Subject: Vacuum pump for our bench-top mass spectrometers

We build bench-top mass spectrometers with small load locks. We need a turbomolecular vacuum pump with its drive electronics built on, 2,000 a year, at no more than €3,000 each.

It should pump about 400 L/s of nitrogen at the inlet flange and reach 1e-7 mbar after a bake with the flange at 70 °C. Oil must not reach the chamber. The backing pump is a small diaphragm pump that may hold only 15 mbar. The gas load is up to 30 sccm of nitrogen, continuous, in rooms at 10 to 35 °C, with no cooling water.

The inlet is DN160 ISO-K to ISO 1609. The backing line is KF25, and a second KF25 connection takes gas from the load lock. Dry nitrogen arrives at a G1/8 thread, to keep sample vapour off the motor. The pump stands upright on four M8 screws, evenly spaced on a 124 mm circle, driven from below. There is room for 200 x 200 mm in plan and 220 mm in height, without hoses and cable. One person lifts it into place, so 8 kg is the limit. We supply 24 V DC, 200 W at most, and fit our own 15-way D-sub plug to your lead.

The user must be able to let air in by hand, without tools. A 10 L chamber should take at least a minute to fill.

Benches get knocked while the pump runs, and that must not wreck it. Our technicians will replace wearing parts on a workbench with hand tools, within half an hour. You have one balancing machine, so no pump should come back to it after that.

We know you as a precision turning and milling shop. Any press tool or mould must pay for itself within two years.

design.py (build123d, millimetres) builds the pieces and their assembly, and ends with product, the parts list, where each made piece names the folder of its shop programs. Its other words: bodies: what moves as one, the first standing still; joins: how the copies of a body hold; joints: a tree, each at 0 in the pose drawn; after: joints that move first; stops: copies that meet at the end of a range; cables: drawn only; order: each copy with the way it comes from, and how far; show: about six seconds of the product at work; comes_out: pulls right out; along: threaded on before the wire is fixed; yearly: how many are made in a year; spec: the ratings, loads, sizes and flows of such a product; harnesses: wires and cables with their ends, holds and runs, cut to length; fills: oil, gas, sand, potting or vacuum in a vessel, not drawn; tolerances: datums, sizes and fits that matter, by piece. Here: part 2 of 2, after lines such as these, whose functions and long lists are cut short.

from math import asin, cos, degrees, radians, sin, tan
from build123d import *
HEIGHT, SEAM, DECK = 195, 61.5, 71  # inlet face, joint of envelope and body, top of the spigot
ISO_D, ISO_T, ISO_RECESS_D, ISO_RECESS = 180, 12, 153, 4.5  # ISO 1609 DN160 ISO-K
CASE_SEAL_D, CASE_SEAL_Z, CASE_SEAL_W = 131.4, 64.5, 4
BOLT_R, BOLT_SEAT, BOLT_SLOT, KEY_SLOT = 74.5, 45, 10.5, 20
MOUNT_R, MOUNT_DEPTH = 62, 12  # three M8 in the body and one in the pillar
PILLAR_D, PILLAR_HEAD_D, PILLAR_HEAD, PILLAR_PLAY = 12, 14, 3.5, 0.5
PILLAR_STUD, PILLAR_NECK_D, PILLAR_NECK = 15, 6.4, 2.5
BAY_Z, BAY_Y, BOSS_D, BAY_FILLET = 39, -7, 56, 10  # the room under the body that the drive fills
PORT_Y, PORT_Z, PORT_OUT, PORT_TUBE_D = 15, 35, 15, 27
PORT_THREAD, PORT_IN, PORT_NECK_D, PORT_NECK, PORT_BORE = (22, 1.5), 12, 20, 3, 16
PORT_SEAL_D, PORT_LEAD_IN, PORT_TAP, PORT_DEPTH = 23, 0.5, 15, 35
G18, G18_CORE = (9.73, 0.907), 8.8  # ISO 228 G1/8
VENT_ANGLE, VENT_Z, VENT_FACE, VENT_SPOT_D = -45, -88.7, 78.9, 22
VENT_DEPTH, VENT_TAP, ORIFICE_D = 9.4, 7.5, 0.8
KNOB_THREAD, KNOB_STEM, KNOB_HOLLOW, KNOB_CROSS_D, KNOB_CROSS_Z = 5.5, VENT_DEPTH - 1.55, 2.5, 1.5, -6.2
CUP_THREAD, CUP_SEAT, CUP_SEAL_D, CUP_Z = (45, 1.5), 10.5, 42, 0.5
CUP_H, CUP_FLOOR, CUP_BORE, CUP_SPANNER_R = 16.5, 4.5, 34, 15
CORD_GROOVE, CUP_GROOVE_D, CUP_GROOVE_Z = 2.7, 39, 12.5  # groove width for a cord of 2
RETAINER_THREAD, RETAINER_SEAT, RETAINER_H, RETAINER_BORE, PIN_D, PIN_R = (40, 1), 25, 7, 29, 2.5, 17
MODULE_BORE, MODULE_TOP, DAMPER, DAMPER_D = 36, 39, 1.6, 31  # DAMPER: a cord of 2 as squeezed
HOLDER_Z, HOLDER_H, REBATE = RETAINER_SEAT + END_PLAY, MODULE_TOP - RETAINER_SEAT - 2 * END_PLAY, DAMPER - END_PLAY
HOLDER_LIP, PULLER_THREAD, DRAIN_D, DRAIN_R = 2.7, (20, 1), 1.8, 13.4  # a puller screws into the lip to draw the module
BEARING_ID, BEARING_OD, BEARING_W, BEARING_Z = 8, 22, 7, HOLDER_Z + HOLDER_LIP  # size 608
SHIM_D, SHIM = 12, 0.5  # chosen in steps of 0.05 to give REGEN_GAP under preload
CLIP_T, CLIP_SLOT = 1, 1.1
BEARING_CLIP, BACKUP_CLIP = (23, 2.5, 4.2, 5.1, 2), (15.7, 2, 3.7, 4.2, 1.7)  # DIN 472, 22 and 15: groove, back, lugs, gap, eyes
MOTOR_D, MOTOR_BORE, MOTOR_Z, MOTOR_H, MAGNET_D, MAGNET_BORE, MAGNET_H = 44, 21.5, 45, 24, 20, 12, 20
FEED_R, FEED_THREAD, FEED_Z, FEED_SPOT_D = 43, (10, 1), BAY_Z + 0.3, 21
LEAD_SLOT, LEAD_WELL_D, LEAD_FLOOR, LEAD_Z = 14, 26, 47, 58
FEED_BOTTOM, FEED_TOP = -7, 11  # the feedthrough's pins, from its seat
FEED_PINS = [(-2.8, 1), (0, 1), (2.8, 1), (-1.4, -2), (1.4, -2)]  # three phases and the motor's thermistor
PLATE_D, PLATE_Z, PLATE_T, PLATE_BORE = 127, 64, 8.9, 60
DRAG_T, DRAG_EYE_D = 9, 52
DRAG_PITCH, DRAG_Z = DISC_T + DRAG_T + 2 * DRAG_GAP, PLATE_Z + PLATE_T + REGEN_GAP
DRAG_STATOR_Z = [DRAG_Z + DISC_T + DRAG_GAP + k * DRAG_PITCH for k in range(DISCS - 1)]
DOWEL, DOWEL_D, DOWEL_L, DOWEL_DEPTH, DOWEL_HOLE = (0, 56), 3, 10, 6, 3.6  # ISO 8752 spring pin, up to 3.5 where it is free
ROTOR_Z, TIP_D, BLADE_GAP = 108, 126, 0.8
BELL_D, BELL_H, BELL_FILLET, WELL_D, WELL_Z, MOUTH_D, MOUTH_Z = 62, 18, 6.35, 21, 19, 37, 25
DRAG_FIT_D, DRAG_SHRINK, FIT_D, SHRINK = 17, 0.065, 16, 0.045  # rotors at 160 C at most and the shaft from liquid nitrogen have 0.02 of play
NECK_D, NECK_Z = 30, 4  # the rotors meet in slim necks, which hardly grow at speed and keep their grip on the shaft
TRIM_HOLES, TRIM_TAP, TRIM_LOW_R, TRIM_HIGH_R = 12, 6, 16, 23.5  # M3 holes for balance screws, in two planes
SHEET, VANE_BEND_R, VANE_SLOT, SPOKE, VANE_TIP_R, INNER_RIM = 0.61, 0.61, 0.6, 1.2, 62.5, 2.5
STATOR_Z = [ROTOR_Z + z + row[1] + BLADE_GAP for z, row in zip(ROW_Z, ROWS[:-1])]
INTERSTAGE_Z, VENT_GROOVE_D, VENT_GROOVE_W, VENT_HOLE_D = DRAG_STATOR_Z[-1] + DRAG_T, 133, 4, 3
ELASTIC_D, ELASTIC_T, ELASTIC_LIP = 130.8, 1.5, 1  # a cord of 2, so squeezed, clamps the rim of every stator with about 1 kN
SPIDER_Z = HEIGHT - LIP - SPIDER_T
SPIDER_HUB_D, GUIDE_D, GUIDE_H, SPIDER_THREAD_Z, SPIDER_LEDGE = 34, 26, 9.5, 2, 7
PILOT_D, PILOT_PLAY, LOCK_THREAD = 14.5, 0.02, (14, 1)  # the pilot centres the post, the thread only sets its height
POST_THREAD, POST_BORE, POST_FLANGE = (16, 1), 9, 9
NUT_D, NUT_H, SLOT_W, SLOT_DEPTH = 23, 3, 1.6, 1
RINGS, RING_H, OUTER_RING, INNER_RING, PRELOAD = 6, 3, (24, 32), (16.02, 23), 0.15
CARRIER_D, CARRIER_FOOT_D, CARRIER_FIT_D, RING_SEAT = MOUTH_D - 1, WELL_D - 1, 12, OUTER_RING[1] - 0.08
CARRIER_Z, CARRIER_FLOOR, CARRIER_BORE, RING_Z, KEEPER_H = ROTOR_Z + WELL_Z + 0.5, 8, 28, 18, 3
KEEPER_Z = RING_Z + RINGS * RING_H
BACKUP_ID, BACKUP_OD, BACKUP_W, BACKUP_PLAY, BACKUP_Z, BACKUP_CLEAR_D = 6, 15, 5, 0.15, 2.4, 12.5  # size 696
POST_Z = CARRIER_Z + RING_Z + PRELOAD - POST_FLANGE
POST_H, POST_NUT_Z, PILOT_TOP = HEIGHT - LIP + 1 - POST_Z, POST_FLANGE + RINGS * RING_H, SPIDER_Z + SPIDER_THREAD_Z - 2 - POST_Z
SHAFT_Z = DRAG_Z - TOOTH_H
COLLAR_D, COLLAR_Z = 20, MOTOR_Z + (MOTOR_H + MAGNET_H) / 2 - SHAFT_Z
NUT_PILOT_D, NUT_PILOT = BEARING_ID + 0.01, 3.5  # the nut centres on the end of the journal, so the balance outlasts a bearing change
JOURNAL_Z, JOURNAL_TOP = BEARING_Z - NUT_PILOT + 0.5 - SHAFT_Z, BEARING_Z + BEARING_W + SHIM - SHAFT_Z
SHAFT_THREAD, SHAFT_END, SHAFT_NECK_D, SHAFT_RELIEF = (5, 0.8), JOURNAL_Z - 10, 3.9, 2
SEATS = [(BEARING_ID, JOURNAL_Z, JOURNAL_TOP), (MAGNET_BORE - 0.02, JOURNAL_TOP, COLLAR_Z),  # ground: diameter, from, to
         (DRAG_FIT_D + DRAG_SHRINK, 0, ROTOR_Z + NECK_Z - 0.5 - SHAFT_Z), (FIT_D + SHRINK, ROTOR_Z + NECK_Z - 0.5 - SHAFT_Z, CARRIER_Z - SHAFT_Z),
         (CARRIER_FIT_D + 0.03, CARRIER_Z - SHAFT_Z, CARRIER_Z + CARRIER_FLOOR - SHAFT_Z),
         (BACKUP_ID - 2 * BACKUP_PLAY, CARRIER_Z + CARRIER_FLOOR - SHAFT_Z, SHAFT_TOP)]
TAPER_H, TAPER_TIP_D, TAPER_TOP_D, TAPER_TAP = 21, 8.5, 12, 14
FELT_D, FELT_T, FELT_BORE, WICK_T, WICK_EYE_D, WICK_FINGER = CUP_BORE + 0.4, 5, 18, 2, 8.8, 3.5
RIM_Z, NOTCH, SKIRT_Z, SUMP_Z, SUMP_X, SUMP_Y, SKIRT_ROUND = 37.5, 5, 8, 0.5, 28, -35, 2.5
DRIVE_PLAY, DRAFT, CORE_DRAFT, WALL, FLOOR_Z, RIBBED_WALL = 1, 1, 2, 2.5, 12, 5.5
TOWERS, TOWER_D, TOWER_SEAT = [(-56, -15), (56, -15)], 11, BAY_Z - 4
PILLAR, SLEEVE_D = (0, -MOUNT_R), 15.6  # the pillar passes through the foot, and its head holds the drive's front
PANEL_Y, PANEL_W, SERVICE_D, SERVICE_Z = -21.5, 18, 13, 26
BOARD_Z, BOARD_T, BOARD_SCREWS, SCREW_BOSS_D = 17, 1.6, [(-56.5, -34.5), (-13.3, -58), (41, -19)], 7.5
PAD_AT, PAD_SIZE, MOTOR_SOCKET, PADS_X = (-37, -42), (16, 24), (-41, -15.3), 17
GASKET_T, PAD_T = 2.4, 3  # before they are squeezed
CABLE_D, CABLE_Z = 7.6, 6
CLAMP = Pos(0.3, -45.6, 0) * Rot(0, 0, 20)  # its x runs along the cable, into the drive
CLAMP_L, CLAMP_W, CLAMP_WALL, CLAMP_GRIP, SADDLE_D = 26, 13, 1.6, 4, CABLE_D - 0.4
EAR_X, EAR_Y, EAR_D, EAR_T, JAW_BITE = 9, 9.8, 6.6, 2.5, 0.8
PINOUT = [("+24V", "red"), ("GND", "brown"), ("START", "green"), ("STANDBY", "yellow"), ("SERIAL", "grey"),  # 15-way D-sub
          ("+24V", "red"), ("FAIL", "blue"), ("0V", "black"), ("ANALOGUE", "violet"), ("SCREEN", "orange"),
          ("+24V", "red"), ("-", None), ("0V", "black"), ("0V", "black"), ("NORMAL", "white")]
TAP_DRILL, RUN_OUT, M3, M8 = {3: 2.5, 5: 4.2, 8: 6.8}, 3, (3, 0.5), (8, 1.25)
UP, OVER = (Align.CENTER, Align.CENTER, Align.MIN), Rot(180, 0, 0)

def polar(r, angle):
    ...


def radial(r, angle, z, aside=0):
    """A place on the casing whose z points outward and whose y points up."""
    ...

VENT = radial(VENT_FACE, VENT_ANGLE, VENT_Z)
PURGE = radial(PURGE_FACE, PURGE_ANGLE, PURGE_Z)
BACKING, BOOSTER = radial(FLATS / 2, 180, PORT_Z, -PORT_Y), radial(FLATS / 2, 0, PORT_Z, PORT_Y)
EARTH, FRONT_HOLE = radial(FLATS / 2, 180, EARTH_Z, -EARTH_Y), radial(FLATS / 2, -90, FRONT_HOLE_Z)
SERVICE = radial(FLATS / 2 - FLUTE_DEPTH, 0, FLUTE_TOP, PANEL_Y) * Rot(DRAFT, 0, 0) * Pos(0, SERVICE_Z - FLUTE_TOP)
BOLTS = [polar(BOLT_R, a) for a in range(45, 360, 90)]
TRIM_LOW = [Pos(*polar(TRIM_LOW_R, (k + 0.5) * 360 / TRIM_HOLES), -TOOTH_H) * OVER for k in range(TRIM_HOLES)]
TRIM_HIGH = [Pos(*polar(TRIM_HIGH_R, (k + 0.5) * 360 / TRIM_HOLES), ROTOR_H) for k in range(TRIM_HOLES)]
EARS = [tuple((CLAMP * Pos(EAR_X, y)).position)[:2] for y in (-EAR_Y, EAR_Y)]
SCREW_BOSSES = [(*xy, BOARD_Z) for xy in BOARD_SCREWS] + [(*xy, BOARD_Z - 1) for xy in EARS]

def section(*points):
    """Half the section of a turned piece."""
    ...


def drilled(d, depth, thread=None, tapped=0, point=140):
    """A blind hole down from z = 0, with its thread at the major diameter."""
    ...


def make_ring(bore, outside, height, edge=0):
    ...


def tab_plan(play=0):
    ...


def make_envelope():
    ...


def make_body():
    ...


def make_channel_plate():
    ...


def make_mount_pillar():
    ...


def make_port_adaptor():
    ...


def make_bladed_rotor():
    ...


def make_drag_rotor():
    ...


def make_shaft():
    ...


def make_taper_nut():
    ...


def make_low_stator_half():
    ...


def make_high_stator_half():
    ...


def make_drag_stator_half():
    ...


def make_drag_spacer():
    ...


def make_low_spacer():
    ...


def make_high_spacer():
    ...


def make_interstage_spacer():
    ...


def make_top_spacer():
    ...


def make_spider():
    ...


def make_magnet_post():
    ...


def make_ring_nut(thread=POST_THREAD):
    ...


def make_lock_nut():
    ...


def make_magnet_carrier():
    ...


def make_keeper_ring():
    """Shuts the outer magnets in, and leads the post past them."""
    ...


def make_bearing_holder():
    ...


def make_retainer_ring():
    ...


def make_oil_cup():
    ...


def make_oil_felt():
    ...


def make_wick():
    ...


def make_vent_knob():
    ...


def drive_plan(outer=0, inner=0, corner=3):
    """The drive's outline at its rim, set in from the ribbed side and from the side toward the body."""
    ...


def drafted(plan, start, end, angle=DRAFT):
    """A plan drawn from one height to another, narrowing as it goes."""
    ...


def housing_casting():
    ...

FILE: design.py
def make_drive_housing():
    with BuildPart() as housing:
        add(housing_casting())
        add([Pos(*xy) * OVER * drilled(TAP_DRILL[8], TOWER_SEAT, point=180) for xy in TOWERS], mode=Mode.SUBTRACT)
        with Locations(Pos(*PILLAR) * OVER):
            CounterBoreHole((PILLAR_D + PILLAR_PLAY) / 2, (PILLAR_HEAD_D + PILLAR_PLAY) / 2, PILLAR_HEAD)
        with Locations(*TOWERS):
            Hole(3.4 / 2)
        with Locations(*[(x, y, FLOOR_Z) for x, y, _ in SCREW_BOSSES]):
            Cylinder(3 / 2, BOARD_Z - FLOOR_Z, align=UP, mode=Mode.SUBTRACT)
        with Locations(SERVICE):
            Hole(SERVICE_D / 2, WALL)
    return housing.part


def make_drive_gasket():
    with BuildPart() as gasket:
        with BuildSketch():
            add(drive_plan(0.6) - drive_plan(RIBBED_WALL, 3.2, 1.5))
            with Locations(*BOLTS[2:]):  # lobes shut the notches of the case screws
                Circle(BOLT_SLOT / 2 + 3.5)
            with Locations(PILLAR):
                Circle(SLEEVE_D / 2 + 0.7)
                Circle(PILLAR_D / 2 + 0.1, mode=Mode.SUBTRACT)
            with Locations(*TOWERS):
                Circle(TOWER_D / 2 + 0.1, mode=Mode.SUBTRACT)
            add(drive_plan(0.6) - tab_plan(0.2), mode=Mode.INTERSECT)
        extrude(amount=GASKET_T)
    return gasket.part


def make_drive_board():
    with BuildPart() as board:
        extrude(drive_plan(RIBBED_WALL + 1.5, WALL + 1.5, 1), BOARD_T)
        with BuildSketch():  # notches round the towers and the pillar
            with Locations(*[(x + 4 * x / abs(x), y + 4) for x, y in TOWERS]):
                RectangleRounded(TOWER_D + 11.4, TOWER_D + 11.4, TOWER_D / 2 + 1.5)
            with Locations((0, -MOUNT_R - 4)):
                SlotCenterToCenter(8, SLEEVE_D + 3.2, rotation=90)
        extrude(amount=BOARD_T, mode=Mode.SUBTRACT)
        with Locations(*BOARD_SCREWS):
            Hole(3.2 / 2)
    return board.part


def make_thermal_pad():
    with BuildPart() as pad:
        Box(*PAD_SIZE, PAD_T, align=UP)
    return pad.part


def clamp_room():
    """The inside of the cable clamp, and its saddle."""
    with BuildSketch() as plan:
        with Locations((CLAMP_GRIP, 0)):
            RectangleRounded(CLAMP_L - CLAMP_GRIP - CLAMP_WALL, CLAMP_W - 2 * CLAMP_WALL, 1, align=(Align.MIN, Align.CENTER))
    with BuildSketch() as slot:
        Rectangle(3 * CLAMP_GRIP, SADDLE_D)
    with BuildPart() as room:
        add(drafted(plan.sketch, FLOOR_Z, SUMP_Z + CLAMP_WALL))
        add(drafted(slot.sketch, CABLE_Z, FLOOR_Z, -DRAFT))
        with Locations(radial(0, 0, CABLE_Z)):
            Cylinder(SADDLE_D / 2, 3 * CLAMP_GRIP)
    return room.part


def make_cable_clamp():
    with BuildSketch() as cup:
        RectangleRounded(CLAMP_L, CLAMP_W, 2, align=(Align.MIN, Align.CENTER))
    with BuildSketch() as ears:
        SlotCenterPoint((EAR_X, 0), (EAR_X, EAR_Y), EAR_D)
    with BuildPart() as clamp:
        add(drafted(cup.sketch, FLOOR_Z, SUMP_Z))
        add(drafted(ears.sketch, FLOOR_Z, FLOOR_Z - EAR_T))
        add(clamp_room(), mode=Mode.SUBTRACT)
        with Locations((EAR_X, -EAR_Y), (EAR_X, EAR_Y)):
            Hole(3.4 / 2)
    return clamp.part


# Bought parts
def make_o_ring(bore, cord):
    with BuildPart() as ring:
        Torus((bore + cord) / 2, cord / 2)
    return ring.part


def make_cap_screw(d, length, head, key):
    with BuildPart() as screw:
        revolve(section((0, -length), (d, -length, 0.12 * d), (d, 0), (head, 0), (head, d, 0.1 * d), (0, d)), Axis.Z)
        with BuildSketch(Plane.XY.offset(d)):
            RegularPolygon(key / 2, 6, major_radius=False)
        extrude(amount=-0.55 * d, mode=Mode.SUBTRACT)
    return screw.part


def make_pan_screw(d, length, head, height):
    with BuildPart() as screw:
        revolve(section((0, -length), (d, -length, 0.12 * d), (d, 0), (head, 0), (head, height), (0, height)), Axis.Z)
        fillet(screw.edges().group_by(Axis.Z)[-1], 0.6 * height)
        with Locations(Pos(0, 0, height), Pos(0, 0, height) * Rot(0, 0, 90)):
            Box(0.9 * d, 0.2 * d, height, mode=Mode.SUBTRACT)
    return screw.part


def make_balance_screw():
    with BuildPart() as screw:
        revolve(section((0.6, -4), (3, -4, 0.36), (3, 0), (0.6, 0)), Axis.Z)
        with BuildSketch():
            RegularPolygon(1.5 / 2, 6, major_radius=False)
        extrude(amount=-1.5, mode=Mode.SUBTRACT)
    return screw.part


def make_circlip(groove, back, lug, gap, eye):
    lugs = [s * degrees(asin((gap / 2 + eye) / (groove / 2 - lug + eye))) - 90 for s in (-1, 1)]
    with BuildPart() as clip:
        with BuildSketch():
            Circle(groove)
            with Locations((0, -0.2 * back)):
                Circle(groove / 2 - 0.8 * back, mode=Mode.SUBTRACT)
            with Locations(*[Rot(0, 0, a) * Pos(groove / 2, 0) for a in lugs]):
                RectangleRounded(2 * lug, 2.2 * eye, 0.5)
            Circle(groove / 2, mode=Mode.INTERSECT)
            Rectangle(gap, groove, align=(Align.CENTER, Align.MAX), mode=Mode.SUBTRACT)
            with Locations(*[polar(groove / 2 - lug + eye, a) for a in lugs]):
                Circle(eye / 2, mode=Mode.SUBTRACT)
        extrude(amount=CLIP_T)
    return clip.part


def make_dowel():
    with BuildPart() as dowel:
        revolve(section((0.6 * DOWEL_D, 0), (DOWEL_D, 0, 0.3), (DOWEL_D, DOWEL_L, 0.3), (0.6 * DOWEL_D, DOWEL_L)), Axis.Z)
        with Locations((DOWEL_D / 2, 0)):
            Box(DOWEL_D, 0.36, DOWEL_L, align=UP, mode=Mode.SUBTRACT)
    return dowel.part


def make_purge_plug():
    with BuildPart() as plug:
        with BuildSketch():
            RegularPolygon(15.5 / 2, 6, major_radius=False)
        extrude(amount=6)
        Cylinder(17.4 / 2, 2, align=UP)
        revolve(section((0, 0), (17.4, 0), (17.4, 5.3), (15, 6), (0, 6)), Axis.Z, mode=Mode.INTERSECT)
        Cylinder(13.8 / 2, 1.15, align=UP, mode=Mode.SUBTRACT)
        revolve(section((0, -6.5), (G18[0], -6.5, 0.6), (G18[0], 2), (0, 2)), Axis.Z)
    return plug.part


def make_feedthrough():
    with BuildPart() as feedthrough:
        with BuildSketch():
            RegularPolygon(17 / 2, 6, major_radius=False)
        extrude(amount=-4)
        add(OVER * make_ring(11.8, 15.6, 1.15), mode=Mode.SUBTRACT)
        Cylinder(FEED_THREAD[0] / 2, LEAD_FLOOR - FEED_Z, align=UP)
        with Locations(*[(*xy, FEED_BOTTOM) for xy in FEED_PINS]):
            Cylinder(0.65, FEED_TOP - FEED_BOTTOM, align=UP)
    return feedthrough.part


def make_service_cap():
    with BuildPart() as cap:
        revolve(section((0, 0), (10.5, 0), (10.5, -4), (12.2, -4), (SERVICE_D + 0.7, -2.7), (SERVICE_D - 0.1, -2.25), (SERVICE_D - 0.1, 0),
                        (16.5, 0), (16.5, 1.5, 0.5), (0, 1.5)), Axis.Z)
    return cap.part


if __name__ == "__main__":
    def at(z):
        return Pos(0, 0, z)

    knob, feed = at(HEIGHT) * VENT, Pos(0, -FEED_R, FEED_Z)
    adaptor, drag_half, low_half, high_half = make_port_adaptor(), make_drag_stator_half(), make_low_stator_half(), make_high_stator_half()
    assembly = Compound(children=[
        at(0) * make_body(),  # Body-1
        at(HEIGHT) * make_envelope(),  # Envelope-1
        at(CASE_SEAL_Z + CASE_SEAL_W / 2) * make_o_ring(131, 3),  # Case seal-1
        *[Pos(*xy, BOLT_SEAT) * OVER * make_cap_screw(5, 30, 8.5, 4) for xy in BOLTS],  # Case screw
        *[port * adaptor for port in (BACKING * Rot(0, 0, -65), BOOSTER)],  # Port adaptor
        *[port * at(-PORT_NECK / 2) * make_o_ring(20, 2) for port in (BACKING, BOOSTER)],  # Port seal
        knob * make_vent_knob(),  # Vent knob-1
        knob * at(-(VENT_DEPTH + KNOB_STEM) / 2) * make_o_ring(3.5, 2),  # Vent seal-1
        PURGE * Rot(0, 0, 20) * make_purge_plug(),  # Purge plug-1
        PURGE * at(0.58) * make_o_ring(10, 1.5),  # Purge seal-1
        *[EARTH * at(z) * make_ring(5.3, 10, 1) for z in (0, 1)],  # Earth washer
        EARTH * at(2) * make_pan_screw(5, 8, 9.5, 3.7),  # Earth screw-1
        at(SHAFT_Z) * make_shaft(),  # Shaft-1
        at(DRAG_Z) * make_drag_rotor(),  # Drag rotor-1
        at(ROTOR_Z) * make_bladed_rotor(),  # Bladed rotor-1
        at(SHAFT_Z + COLLAR_Z - MAGNET_H) * make_ring(MAGNET_BORE, MAGNET_D, MAGNET_H, 0.3),  # Motor magnet-1
        at(CARRIER_Z) * make_magnet_carrier(),  # Magnet carrier-1
        *[at(CARRIER_Z + RING_Z + k * RING_H) * make_ring(*OUTER_RING, RING_H, 0.3) for k in range(RINGS)],  # Outer magnet
        at(CARRIER_Z + KEEPER_Z) * make_keeper_ring(),  # Keeper ring-1
        *[at(z) * holes[k] * make_balance_screw() for z, holes in ((DRAG_Z, TRIM_LOW), (ROTOR_Z, TRIM_HIGH)) for k in (0, TRIM_HOLES // 2)],  # Balance screw
        at(BEARING_Z + BEARING_W) * make_ring(BEARING_ID + 0.05, SHIM_D, SHIM),  # Shim-1
        at(BEARING_Z - TAPER_H) * make_taper_nut(),  # Taper nut-1
        at(PLATE_Z + PLATE_T) * make_channel_plate(),  # Channel plate-1
        Pos(*DOWEL, PLATE_Z - DOWEL_DEPTH) * make_dowel(),  # Dowel-1
        *[at(z + DRAG_T / 2) * Rot(0, 0, a + k * 90) * drag_half for k, z in enumerate(DRAG_STATOR_Z) for a in (0, 180)],  # Drag stator half
        at(DRAG_STATOR_Z[0] + DRAG_T) * make_drag_spacer(),  # Drag spacer-1
        at(INTERSTAGE_Z) * make_interstage_spacer(),  # Interstage spacer-1
        *[at(z) * Rot(0, 0, a + k % 2 * 90) * low_half for k, z in enumerate(STATOR_Z[:3]) for a in (0, 180)],  # Low stator half
        *[at(z) * Rot(0, 0, a + k % 2 * 90) * high_half for k, z in enumerate(STATOR_Z[3:], 3) for a in (0, 180)],  # High stator half
        *[at(z + SHEET) * make_low_spacer() for z in STATOR_Z[:3]],  # Low spacer
        *[at(z + SHEET) * make_high_spacer() for z in STATOR_Z[3:5]],  # High spacer
        at(STATOR_Z[-1] + SHEET) * make_top_spacer(),  # Top spacer-1
        at(SPIDER_Z - ELASTIC_T / 2) * make_o_ring(131, 2),  # Elastic ring-1
        at(SPIDER_Z) * Rot(0, 0, 90) * make_spider(),  # Spider-1
        at(POST_Z) * make_magnet_post(),  # Magnet post-1
        at(POST_Z + BACKUP_Z) * make_ring(BACKUP_ID, BACKUP_OD, BACKUP_W, 0.3),  # Backup bearing-1
        at(POST_Z + BACKUP_Z - CLIP_SLOT) * make_circlip(*BACKUP_CLIP),  # Backup circlip-1
        *[at(POST_Z + POST_FLANGE + k * RING_H) * make_ring(*INNER_RING, RING_H, 0.3) for k in range(RINGS)],  # Inner magnet
        at(POST_Z + POST_NUT_Z) * make_ring_nut(),  # Ring nut-1
        at(SPIDER_Z + SPIDER_LEDGE) * make_lock_nut(),  # Lock nut-1
        at(HOLDER_Z) * make_bearing_holder(),  # Bearing holder-1
        at(BEARING_Z) * make_ring(12.6, BEARING_OD, BEARING_W, 0.3),  # Bearing outer ring-1
        at(BEARING_Z) * make_ring(BEARING_ID, 12.5, BEARING_W, 0.3),  # Bearing inner ring-1
        at(BEARING_Z + BEARING_W) * make_circlip(*BEARING_CLIP),  # Bearing circlip-1
        *[at(z) * make_o_ring(DAMPER_D, 2) for z in (MODULE_TOP - DAMPER / 2, RETAINER_SEAT + DAMPER / 2)],  # Axial damper
        at(HOLDER_Z + HOLDER_H / 2) * make_o_ring(32.5, 2),  # Radial damper-1
        at(RETAINER_SEAT - RETAINER_H) * make_retainer_ring(),  # Retainer ring-1
        at(CUP_Z) * make_oil_cup(),  # Oil cup-1
        at(CUP_Z + CUP_GROOVE_Z + CORD_GROOVE / 2) * make_o_ring(39, 2),  # Cup seal-1
        *[at(CUP_Z + CUP_FLOOR + z) * make_oil_felt() for z in (0, FELT_T + WICK_T)],  # Oil felt
        at(CUP_Z + CUP_FLOOR + FELT_T) * make_wick(),  # Wick-1
        at(MOTOR_Z) * make_ring(MOTOR_BORE, MOTOR_D, MOTOR_H, 0.3),  # Motor stator-1
        feed * make_feedthrough(),  # Feedthrough-1
        feed * at(-0.58) * make_o_ring(12, 1.5),  # Feedthrough seal-1
        at(0) * make_drive_housing(),  # Drive housing-1
        at(RIM_Z) * make_drive_gasket(),  # Drive gasket-1
        at(BOARD_Z) * make_drive_board(),  # Drive board-1
        Pos(*PAD_AT, FLOOR_Z + WALL) * make_thermal_pad(),  # Thermal pad-1
        CLAMP * make_cable_clamp(),  # Cable clamp-1
        SERVICE * make_service_cap(),  # Service cap-1
        *[Pos(*xy, BOARD_Z + BOARD_T) * make_pan_screw(3, 6, 5.6, 2.4) for xy in BOARD_SCREWS],  # Small screw
        *[Pos(*xy, FLOOR_Z - EAR_T) * OVER * make_pan_screw(3, 6, 5.6, 2.4) for xy in EARS],  # Small screw
        *[Pos(*xy, TOWER_SEAT) * OVER * make_cap_screw(3, 10, 5.5, 2.5) for xy in TOWERS],  # Drive screw
        Pos(*PILLAR) * make_mount_pillar(),  # Mount pillar-1
    ])


def copies(name, count):
    return [f"{name}-{k + 1}" for k in range(count)]


def made(name, material="aluminium 6061-T6", finish="aluminium", threads=()):
    return {name: {"folder": name.lower().replace(" ", "_"), "material": material, "finish": finish, "threads": list(threads)}}


def thread(size, male, start, end, place=Location()):
    return {"male": male, "d": size[0], "pitch": size[1], "from": point(place, z=start), "to": point(place, z=end)}


def point(place, x=0, y=0, z=0):
    return list((place * Pos(x, y, z)).position)


def outward(place):
    return list(place.z_axis.direction)


def fits(*seats):
    return {"features": [{"at": [d / 2, 0, z], "size": band} for d, z, band in seats]}


def o_ring(size):
    return {"bought": f"ORING {size}", "material": "rubber FKM", "finish": "black rubber"}


def put(*names, way=(0, 0, 1), travel=130):
    return {"put": list(names), "from": list(way), "travel": travel}


def halves(name, level, angle=0):
    return [put(f"{name}-{2 * level + k + 1}", way=(*polar(1, angle + 180 * k), 0), travel=90) for k in (0, 1)]


def feed_pins(z, way):
    return {"on": "Feedthrough-1", "by": "solder", "at": [0, -FEED_R, FEED_Z + z], "out": [0, 0, way],
            "pins": {str(k): [x, y - FEED_R, FEED_Z + z] for k, (x, y) in enumerate(FEED_PINS, 1)}}


def motor_wires(*ends):
    return [[net, f"pins.{k}", end, wire, amps] for k, (end, (net, wire, amps)) in enumerate(zip(ends, MOTOR_WIRES), 1)]


MOTOR_WIRES = [("U", "AWG18 PTFE red", 5.5), ("V", "AWG18 PTFE yellow", 5.5), ("W", "AWG18 PTFE blue", 5.5),
               ("MTEMP", "AWG26 PTFE white", 0.001), ("GND", "AWG26 PTFE black", 0.001)]
CORES = [(net, str(k), colour, 2.3 if colour in ("red", "black") else 0.02) for k, (net, colour) in enumerate(PINOUT, 1) if colour]
BELOW, KNOB, PORTS = (0, 0, -1), Pos(0, 0, HEIGHT) * VENT, ((1, BACKING), (2, BOOSTER))
BEARING = {"bought": "hybrid ball bearing 608, open, Si3N4 balls, 8 x 22 x 7, 70000 rpm in oil", "material": "stainless steel 440C", "finish": "steel"}
SPRINGY = {"material": "stainless spring steel 301", "finish": "stainless steel", "flexible": True}

product = {
    "name": "Compound turbomolecular pump, 400 L/s, DN160 ISO-K",
    "yearly": 2000,
    "pieces": {
        **made("Body", threads=[thread(CUP_THREAD, False, 0, CUP_SEAT), thread(RETAINER_THREAD, False, RETAINER_SEAT - RETAINER_H, RETAINER_SEAT),
                                *[thread(PORT_THREAD, False, -PORT_NECK, -PORT_TAP, port) for port in (BACKING, BOOSTER)],
                                thread(M8, False, BAY_Z, BAY_Z + PILLAR_STUD + 2, Pos(*PILLAR))]),
        **made("Envelope", threads=[thread(G18, False, 0, -VENT_TAP, VENT)]),
        **made("Port adaptor", threads=[thread(PORT_THREAD, True, -PORT_NECK, -PORT_IN)]),
        **made("Vent knob", "PP V0", "black plastic", [thread(G18, True, 0, -KNOB_THREAD)]),
        **made("Shaft", "stainless steel 17-4PH", "steel", [thread(SHAFT_THREAD, True, SHAFT_END, JOURNAL_Z - SHAFT_RELIEF)]),
        **made("Drag rotor", "aluminium 7075-T6"),
        **made("Bladed rotor", "aluminium 7075-T6"),
        **made("Taper nut", "stainless steel 17-4PH", "stainless steel", [thread(SHAFT_THREAD, False, TAPER_H - NUT_PILOT, TAPER_H - TAPER_TAP)]),
        **made("Magnet carrier", "titanium grade 5", "titanium"), **made("Keeper ring", "aluminium 7075-T6"),
        **made("Channel plate"), **made("Drag stator half"),
        **made("Low stator half", "aluminium 5052-H32"),
        **made("High stator half", "aluminium 5052-H32"),
        **made("Drag spacer"), **made("Interstage spacer"), **made("Low spacer"), **made("High spacer"), **made("Top spacer"),
        **made("Spider", threads=[thread(LOCK_THREAD, False, SPIDER_THREAD_Z, SPIDER_LEDGE)]),
        **made("Magnet post", "stainless steel 304", "stainless steel",
               [thread(LOCK_THREAD, True, POST_H, PILOT_TOP + 1), thread(POST_THREAD, True, POST_NUT_Z + NUT_H, POST_NUT_Z - 1.5)]),
        **made("Ring nut", threads=[thread(POST_THREAD, False, 0, NUT_H)]), **made("Lock nut", threads=[thread(LOCK_THREAD, False, 0, NUT_H)]),
        **made("Bearing holder", "stainless steel 304", "stainless steel", [thread(PULLER_THREAD, False, 0, HOLDER_LIP)]),
        **made("Mount pillar", "stainless steel 304", "stainless steel",
               [thread(M8, True, BAY_Z + PILLAR_STUD, BAY_Z + PILLAR_NECK), thread(M8, False, 0, MOUNT_DEPTH)]),
        **made("Retainer ring", "stainless steel 304", "stainless steel", [thread(RETAINER_THREAD, True, 0, RETAINER_H)]),
        **made("Oil cup", threads=[thread(CUP_THREAD, True, 0, CUP_SEAT - CUP_Z)]),
        **made("Oil felt", "felt", "white felt"), **made("Wick", "felt", "white felt"),
        **made("Drive housing", "aluminium A380", "cast aluminium"),
        **made("Drive gasket", "foam", "black foam"),
        **made("Drive board", "FR4", "green"),
        **made("Cable clamp", "PA6-GF30", "black plastic"),
        "Motor stator": {"bought": "potted stator of a frameless brushless motor, 3 phases, 44 x 24, 24 V 160 W, 60000 rpm, with 10k thermistor",
                         "material": "laminated steel and copper, potted", "finish": "copper", "grams": 150},
        "Motor magnet": {"bought": "two-pole rotor magnet in a carbon fibre sleeve, 20 x 12 x 20", "material": "magnet SmCo", "finish": "blackened steel", "grams": 29},
        "Outer magnet": {"bought": "ring magnet SmCo 32 js6 x 24 x 3, ground, magnetised along", "material": "magnet SmCo", "finish": "nickel", "grams": 9},
        "Inner magnet": {"bought": "ring magnet SmCo 23 x 16 G7 x 3, ground, magnetised along", "material": "magnet SmCo", "finish": "nickel", "grams": 5},
        "Balance screw": {"bought": "vented set screw M3 x 4, self-locking thread", "material": "stainless steel 304", "finish": "stainless steel",
                          "grams": 0.14, "threads": [thread(M3, True, 0, -4)]},
        "Shim": {"bought": "precision shim ring 8 x 12 x 0.5", "material": "stainless steel 304", "finish": "stainless steel", "grams": 0.25},
        "Bearing outer ring": {**BEARING, "grams": 7},  # with the balls and cage
        "Bearing inner ring": {**BEARING, "grams": 3},
        "Backup bearing": {"bought": "hybrid ball bearing 696, dry, 6 x 15 x 5", "material": "stainless steel 440C", "finish": "steel", "grams": 3.5},
        "Feedthrough": {"bought": "hermetic feedthrough M10x1, 5 solder pins, 10 A", "material": "stainless steel 304", "finish": "stainless steel",
                        "grams": 11, "threads": [thread(FEED_THREAD, True, 0, LEAD_FLOOR - FEED_Z)]},
        "Purge plug": {"bought": "blanking plug G1/8, hexagon head", "material": "PA6", "finish": "black plastic", "grams": 2,
                       "threads": [thread(G18, True, 0, -6.5)]},
        "Service cap": {"bought": "hole plug 13 mm, flat head 16.5, translucent", "material": "LDPE", "finish": "white plastic", "grams": 0.5},
        "Thermal pad": {"bought": "self-adhesive thermal gap pad 24 x 16 x 3, 3 W/mK", "material": "silicone", "finish": "grey rubber", "grams": 3},
        "Case seal": o_ring("131x3"), "Elastic ring": o_ring("131x2"), "Port seal": o_ring("20x2"), "Cup seal": o_ring("39x2"),
        "Vent seal": o_ring("3.5x2"), "Purge seal": o_ring("10x1.5"), "Feedthrough seal": o_ring("12x1.5"),
        "Axial damper": o_ring("31x2"), "Radial damper": o_ring("32.5x2"),
        "Case screw": {"bought": "ISO4762 M5x30", "material": "stainless steel 304", "finish": "stainless steel"},
        "Dowel": {"bought": "slotted spring pin ISO 8752 3 x 10, stainless", **SPRINGY, "grams": 0.35},
        "Bearing circlip": {"bought": "bore circlip DIN 472 22 x 1, groove 23 x 1.1", **SPRINGY, "grams": 1},
        "Backup circlip": {"bought": "bore circlip DIN 472 15 x 1, groove 15.7 x 1.1", **SPRINGY, "grams": 0.6},
        "Drive screw": {"bought": "ISO4762 M3x10"},
        "Small screw": {"bought": "ISO7045 M3x6"},
        "Earth screw": {"bought": "ISO7045 M5x8", "material": "stainless steel 304", "finish": "stainless steel"},
        "Earth washer": {"bought": "ISO7089 M5", "material": "stainless steel 304", "finish": "stainless steel"},
    },
    "bodies": {
        "casing": ["Body-1"],
        "rotor": ["Shaft-1", "Drag rotor-1", "Bladed rotor-1", "Motor magnet-1", "Taper nut-1", "Bearing inner ring-1", "Shim-1",
                  "Magnet carrier-1", "Keeper ring-1", *copies("Outer magnet", RINGS), *copies("Balance screw", 4)],
        "knob": ["Vent knob-1", "Vent seal-1"],
    },
    "joins": [  # rotors, outer magnets, motor stator and spider are shrunk in, no aluminium over 160 C
        ["Drag rotor-1", "Shaft-1", "press"], ["Bladed rotor-1", "Shaft-1", "press"], ["Motor magnet-1", "Shaft-1", "glue"],
        *[[name, "Magnet carrier-1", "press"] for name in ("Shaft-1", *copies("Outer magnet", RINGS), "Keeper ring-1")],
        ["Motor stator-1", "Body-1", "press"], ["Spider-1", "Envelope-1", "press"], ["Backup bearing-1", "Magnet post-1", "press"],
        ["Bearing outer ring-1", "Bearing holder-1", "press"], ["Service cap-1", "Drive housing-1", "snap"],
        ["Thermal pad-1", "Drive housing-1", "glue"], ["Drive gasket-1", "Body-1", "glue"], ["Dowel-1", "Body-1", "press"],
    ],
    "tolerances": {  # the rotor's fits stay tight at full speed and 100 C only within these bands
        "Shaft": fits(*[(d, (low + high) / 2, "h5") for d, low, high in SEATS[2:5]]),
        "Drag rotor": fits((DRAG_FIT_D, DRAG_PITCH, "H5")),
        "Bladed rotor": fits((FIT_D, (NECK_Z + WELL_Z) / 2, "H5")),
        "Magnet carrier": fits((CARRIER_FIT_D, CARRIER_FLOOR / 2, "H6"), (RING_SEAT, (RING_Z + KEEPER_Z) / 2, "H6")),
        "Keeper ring": fits((OUTER_RING[1], KEEPER_H / 2, "h6")),
    },
    "joints": [
        # The ball bearing and the repelling magnets carry the rotor, and the stator's field turns its magnet: one free hinge
        # The post is screwed once to set the preload, then locked by its lock nut: no joint
        {"name": "rotor", "type": "hinge", "on": "casing", "moves": "rotor", "at": [0, 0, BEARING_Z + BEARING_W / 2], "axis": BELOW},
        {"name": "vent", "type": "screw", "on": "casing", "moves": "knob", "at": point(KNOB), "axis": outward(KNOB), "pitch": G18[1],
         "range": [0, 2340], "comes_out": True},
    ],
    "stops": [{"joint": "vent", "at": 0, "between": ["Vent knob-1", "Envelope-1"]}],
    "fills": [{"in": "Oil cup-1", "of": "mineral oil", "litres": 0.004}],  # soaked up by the felts
    "order": [  # threaded pieces are screwed in, and rings sprung or stretched on, along these straight ways
        put("Body-1"), put("Motor stator-1"), put("Case seal-1"), put("Dowel-1"),
        {"group": "feedthrough", "steps": [put("Feedthrough-1"), put("Feedthrough seal-1")]}, put("@feedthrough", way=BELOW),
        put("Channel plate-1"),
        {"group": "carrier", "steps": [put(name) for name in ("Magnet carrier-1", *copies("Outer magnet", RINGS), "Keeper ring-1")]},
        {"group": "rotor", "steps": [put("Shaft-1"), put("Drag rotor-1"), put("Bladed rotor-1"), put("@carrier"), put("Motor magnet-1", way=BELOW),
                                     # The whole rotor, with its own taper nut, is trimmed to G2.5: the screws' places and lengths vary
                                     put("Balance screw-1", "Balance screw-2", way=BELOW), put("Balance screw-3", "Balance screw-4")]},
        put("@rotor"),
        # The lower bearing goes in and the gap is shimmed while it can be seen; a fixture steadies the shaft's top
        {"group": "module", "steps": [put("Bearing holder-1"), put("Bearing outer ring-1", "Bearing inner ring-1"), put("Bearing circlip-1"),
                                      put("Radial damper-1"), put("Axial damper-1"), put("Axial damper-2", way=BELOW)]},
        *[put(name, way=BELOW) for name in ("Shim-1", "@module", "Taper nut-1", "Retainer ring-1")],
        *[step for k, spacer in enumerate(("Drag spacer-1", "Interstage spacer-1")) for step in (*halves("Drag stator half", k, k * 90), put(spacer))],
        *[step for k in range(3) for step in (*halves("Low stator half", k, k % 2 * 90), put(f"Low spacer-{k + 1}"))],
        *[step for k, spacer in enumerate(copies("High spacer", 2) + ["Top spacer-1"])
          for step in (*halves("High stator half", k, (k + 1) % 2 * 90), put(spacer))],
        put("Elastic ring-1"),
        {"group": "post", "steps": [put("Magnet post-1"), put("Backup bearing-1", way=BELOW), put("Backup circlip-1", way=BELOW),
                                    *[put(ring) for ring in copies("Inner magnet", RINGS)], put("Ring nut-1")]},
        {"group": "envelope", "steps": [put("Envelope-1"), put("Spider-1", way=BELOW), put("@post", way=BELOW), put("Lock nut-1")]},
        put("@envelope"), put(*copies("Case screw", 4), way=BELOW),
        {"group": "cartridge", "steps": [put(name) for name in ("Oil cup-1", "Oil felt-1", "Wick-1", "Oil felt-2", "Cup seal-1")]},
        put("@cartridge", way=BELOW),
        *[{"group": f"port {k}", "steps": [put(f"Port adaptor-{k}"), put(f"Port seal-{k}", way=-port.z_axis.direction)]} for k, port in PORTS],
        *[put(f"@port {k}", way=outward(port)) for k, port in PORTS],
        {"group": "knob", "steps": [put("Vent knob-1"), put("Vent seal-1", way=-KNOB.z_axis.direction)]}, put("@knob", way=outward(KNOB)),
        {"group": "plug", "steps": [put("Purge plug-1"), put("Purge seal-1", way=-PURGE.z_axis.direction)]}, put("@plug", way=outward(PURGE)),
        *[put(name, way=outward(EARTH)) for name in ("Earth washer-1", "Earth washer-2", "Earth screw-1")],
        {"group": "drive", "steps": [put("Drive housing-1"), put("Thermal pad-1"), put("Drive board-1"), put(*copies("Small screw", 3)),
                                     put("Cable clamp-1", way=BELOW), put("Small screw-4", "Small screw-5", way=BELOW),
                                     put("Service cap-1", way=outward(SERVICE))]},
        put("Drive gasket-1", way=BELOW), put("@drive", way=BELOW), put("Mount pillar-1", *copies("Drive screw", 2), way=BELOW),
    ],
    "harnesses": [
        {"name": "Motor leads", "after": "@feedthrough",
         "ends": {"stator": {"on": "Motor stator-1", "by": "lead", "at": [0, -MOTOR_D / 2, LEAD_Z], "out": [0, -1, 0], "row": [1, 0, 0], "pitch": 2},
                  "pins": feed_pins(FEED_TOP, 1)},
         "runs": [["stator", 25, "pins"]], "wires": motor_wires(*[f"stator.{k + 1}" for k in range(5)])},
        {"name": "Drive leads", "after": "Earth screw-1",
         "ends": {"pins": feed_pins(FEED_BOTTOM, -1), "board": {"board": "Drive board-1", "ref": "J3", "out": [0, -1, 0]},
                  "sensor": {"board": "Drive board-1", "ref": "J4"}},
         "holds": {"fork": {"at": [-14, -48, 26], "along": [-1, 0, 0]}},
         "runs": [["pins", 22, "fork", 50, [-34, -50, 25], "board"], ["fork", 62, [-38, -42, 32], [-50, -33, 34], "sensor"]],
         "wires": motor_wires("board.1", "board.2", "board.3", "sensor.1", "sensor.2")},
        {"name": "Supply cable", "after": "Drive board-1",
         "ends": {"plug": {"by": "open", "at": [-71, -120, CABLE_D / 2], "out": [0.55, 0.83, 0]},
                  "jacket": {"by": "strip", "at": point(CLAMP, CLAMP_GRIP + 2, z=CABLE_Z), "along": list(CLAMP.x_axis.direction)},
                  "board": {"board": "Drive board-1", "ref": "J1", "out": BELOW}},
         "holds": {"clamp": {"by": "Cable clamp-1", "after": "Cable clamp-1", "at": point(CLAMP, CLAMP_GRIP / 2, z=CABLE_Z), "along": list(CLAMP.x_axis.direction)}},
         "runs": [["plug", 107, [-50, -88, 4], [-28, -62, 4], "clamp", 3.5, "jacket", 23, "board"]],
         "cables": [{"kind": "13x0.25 screened D-sub lead, black", "d": CABLE_D, "from": "plug", "to": "jacket", "amps": 2.3}],
         "wires": [[net, f"jacket.{pin}", f"board.{pin}", f"0.25 mm2 {colour}", amps] for net, pin, colour, amps in CORES]},
    ],
    "show": [{"light": True, "seconds": 0.4}, {"move": {"rotor": 1080}, "seconds": 4, "steady": True}, {"move": {"vent": 540}, "seconds": 1.2}, {"move": {"vent": 0}, "seconds": 0.8}],
    "spec": {
        # The watts are drawn while running up; about 20 at ultimate pressure, and the drive cuts back when motor or board is hot
        "size": [ISO_D, ISO_D, HEIGHT], "grams": 6800, "rpm": 60000, "volts": 24, "watts": 160, "mbar": 6e-8, "bake_c": 80, "range_c": [5, 40],
        "vacuum": ["Envelope-1", "Body-1", "Oil cup-1", *copies("Port adaptor", 2)],  # knob, plug and feedthrough close this wall
        # Stators, spacers, magnets, bearings, seals, motor and oil see the gas as well
        "wetted": ["Envelope-1", "Body-1", "Spider-1", "Bladed rotor-1", "Drag rotor-1", "Shaft-1"], "meets": ["N2", "Ar", "He", "H2"],
        "mates": [["Envelope-1", "ISO-K160 flange", [0, 0, HEIGHT], [0, 0, 1]],
                  *[[f"Port adaptor-{k}", "KF25 flange", point(port, z=PORT_OUT), outward(port)] for k, port in PORTS],
                  ["Envelope-1", "G1/8"], ["Body-1", "G1/8"], ["Body-1", "M8"], ["Mount pillar-1", "M8"]],
        "flows": [
            {"of": "nitrogen", "bar": 0, "in": [30, 20, HEIGHT - 6], "out": point(BACKING, z=8), "bore": 3},
            {"of": "nitrogen", "bar": 0, "in": point(BOOSTER, z=8), "out": point(BACKING, z=8), "bore": 3},
            {"of": "air", "bar": 1, "in": point(KNOB, z=3), "out": [50, 0, HEIGHT + VENT_Z], "open": {"vent": 540}, "shut": {"vent": 0}, "bore": 0.5},
        ],
    },
}
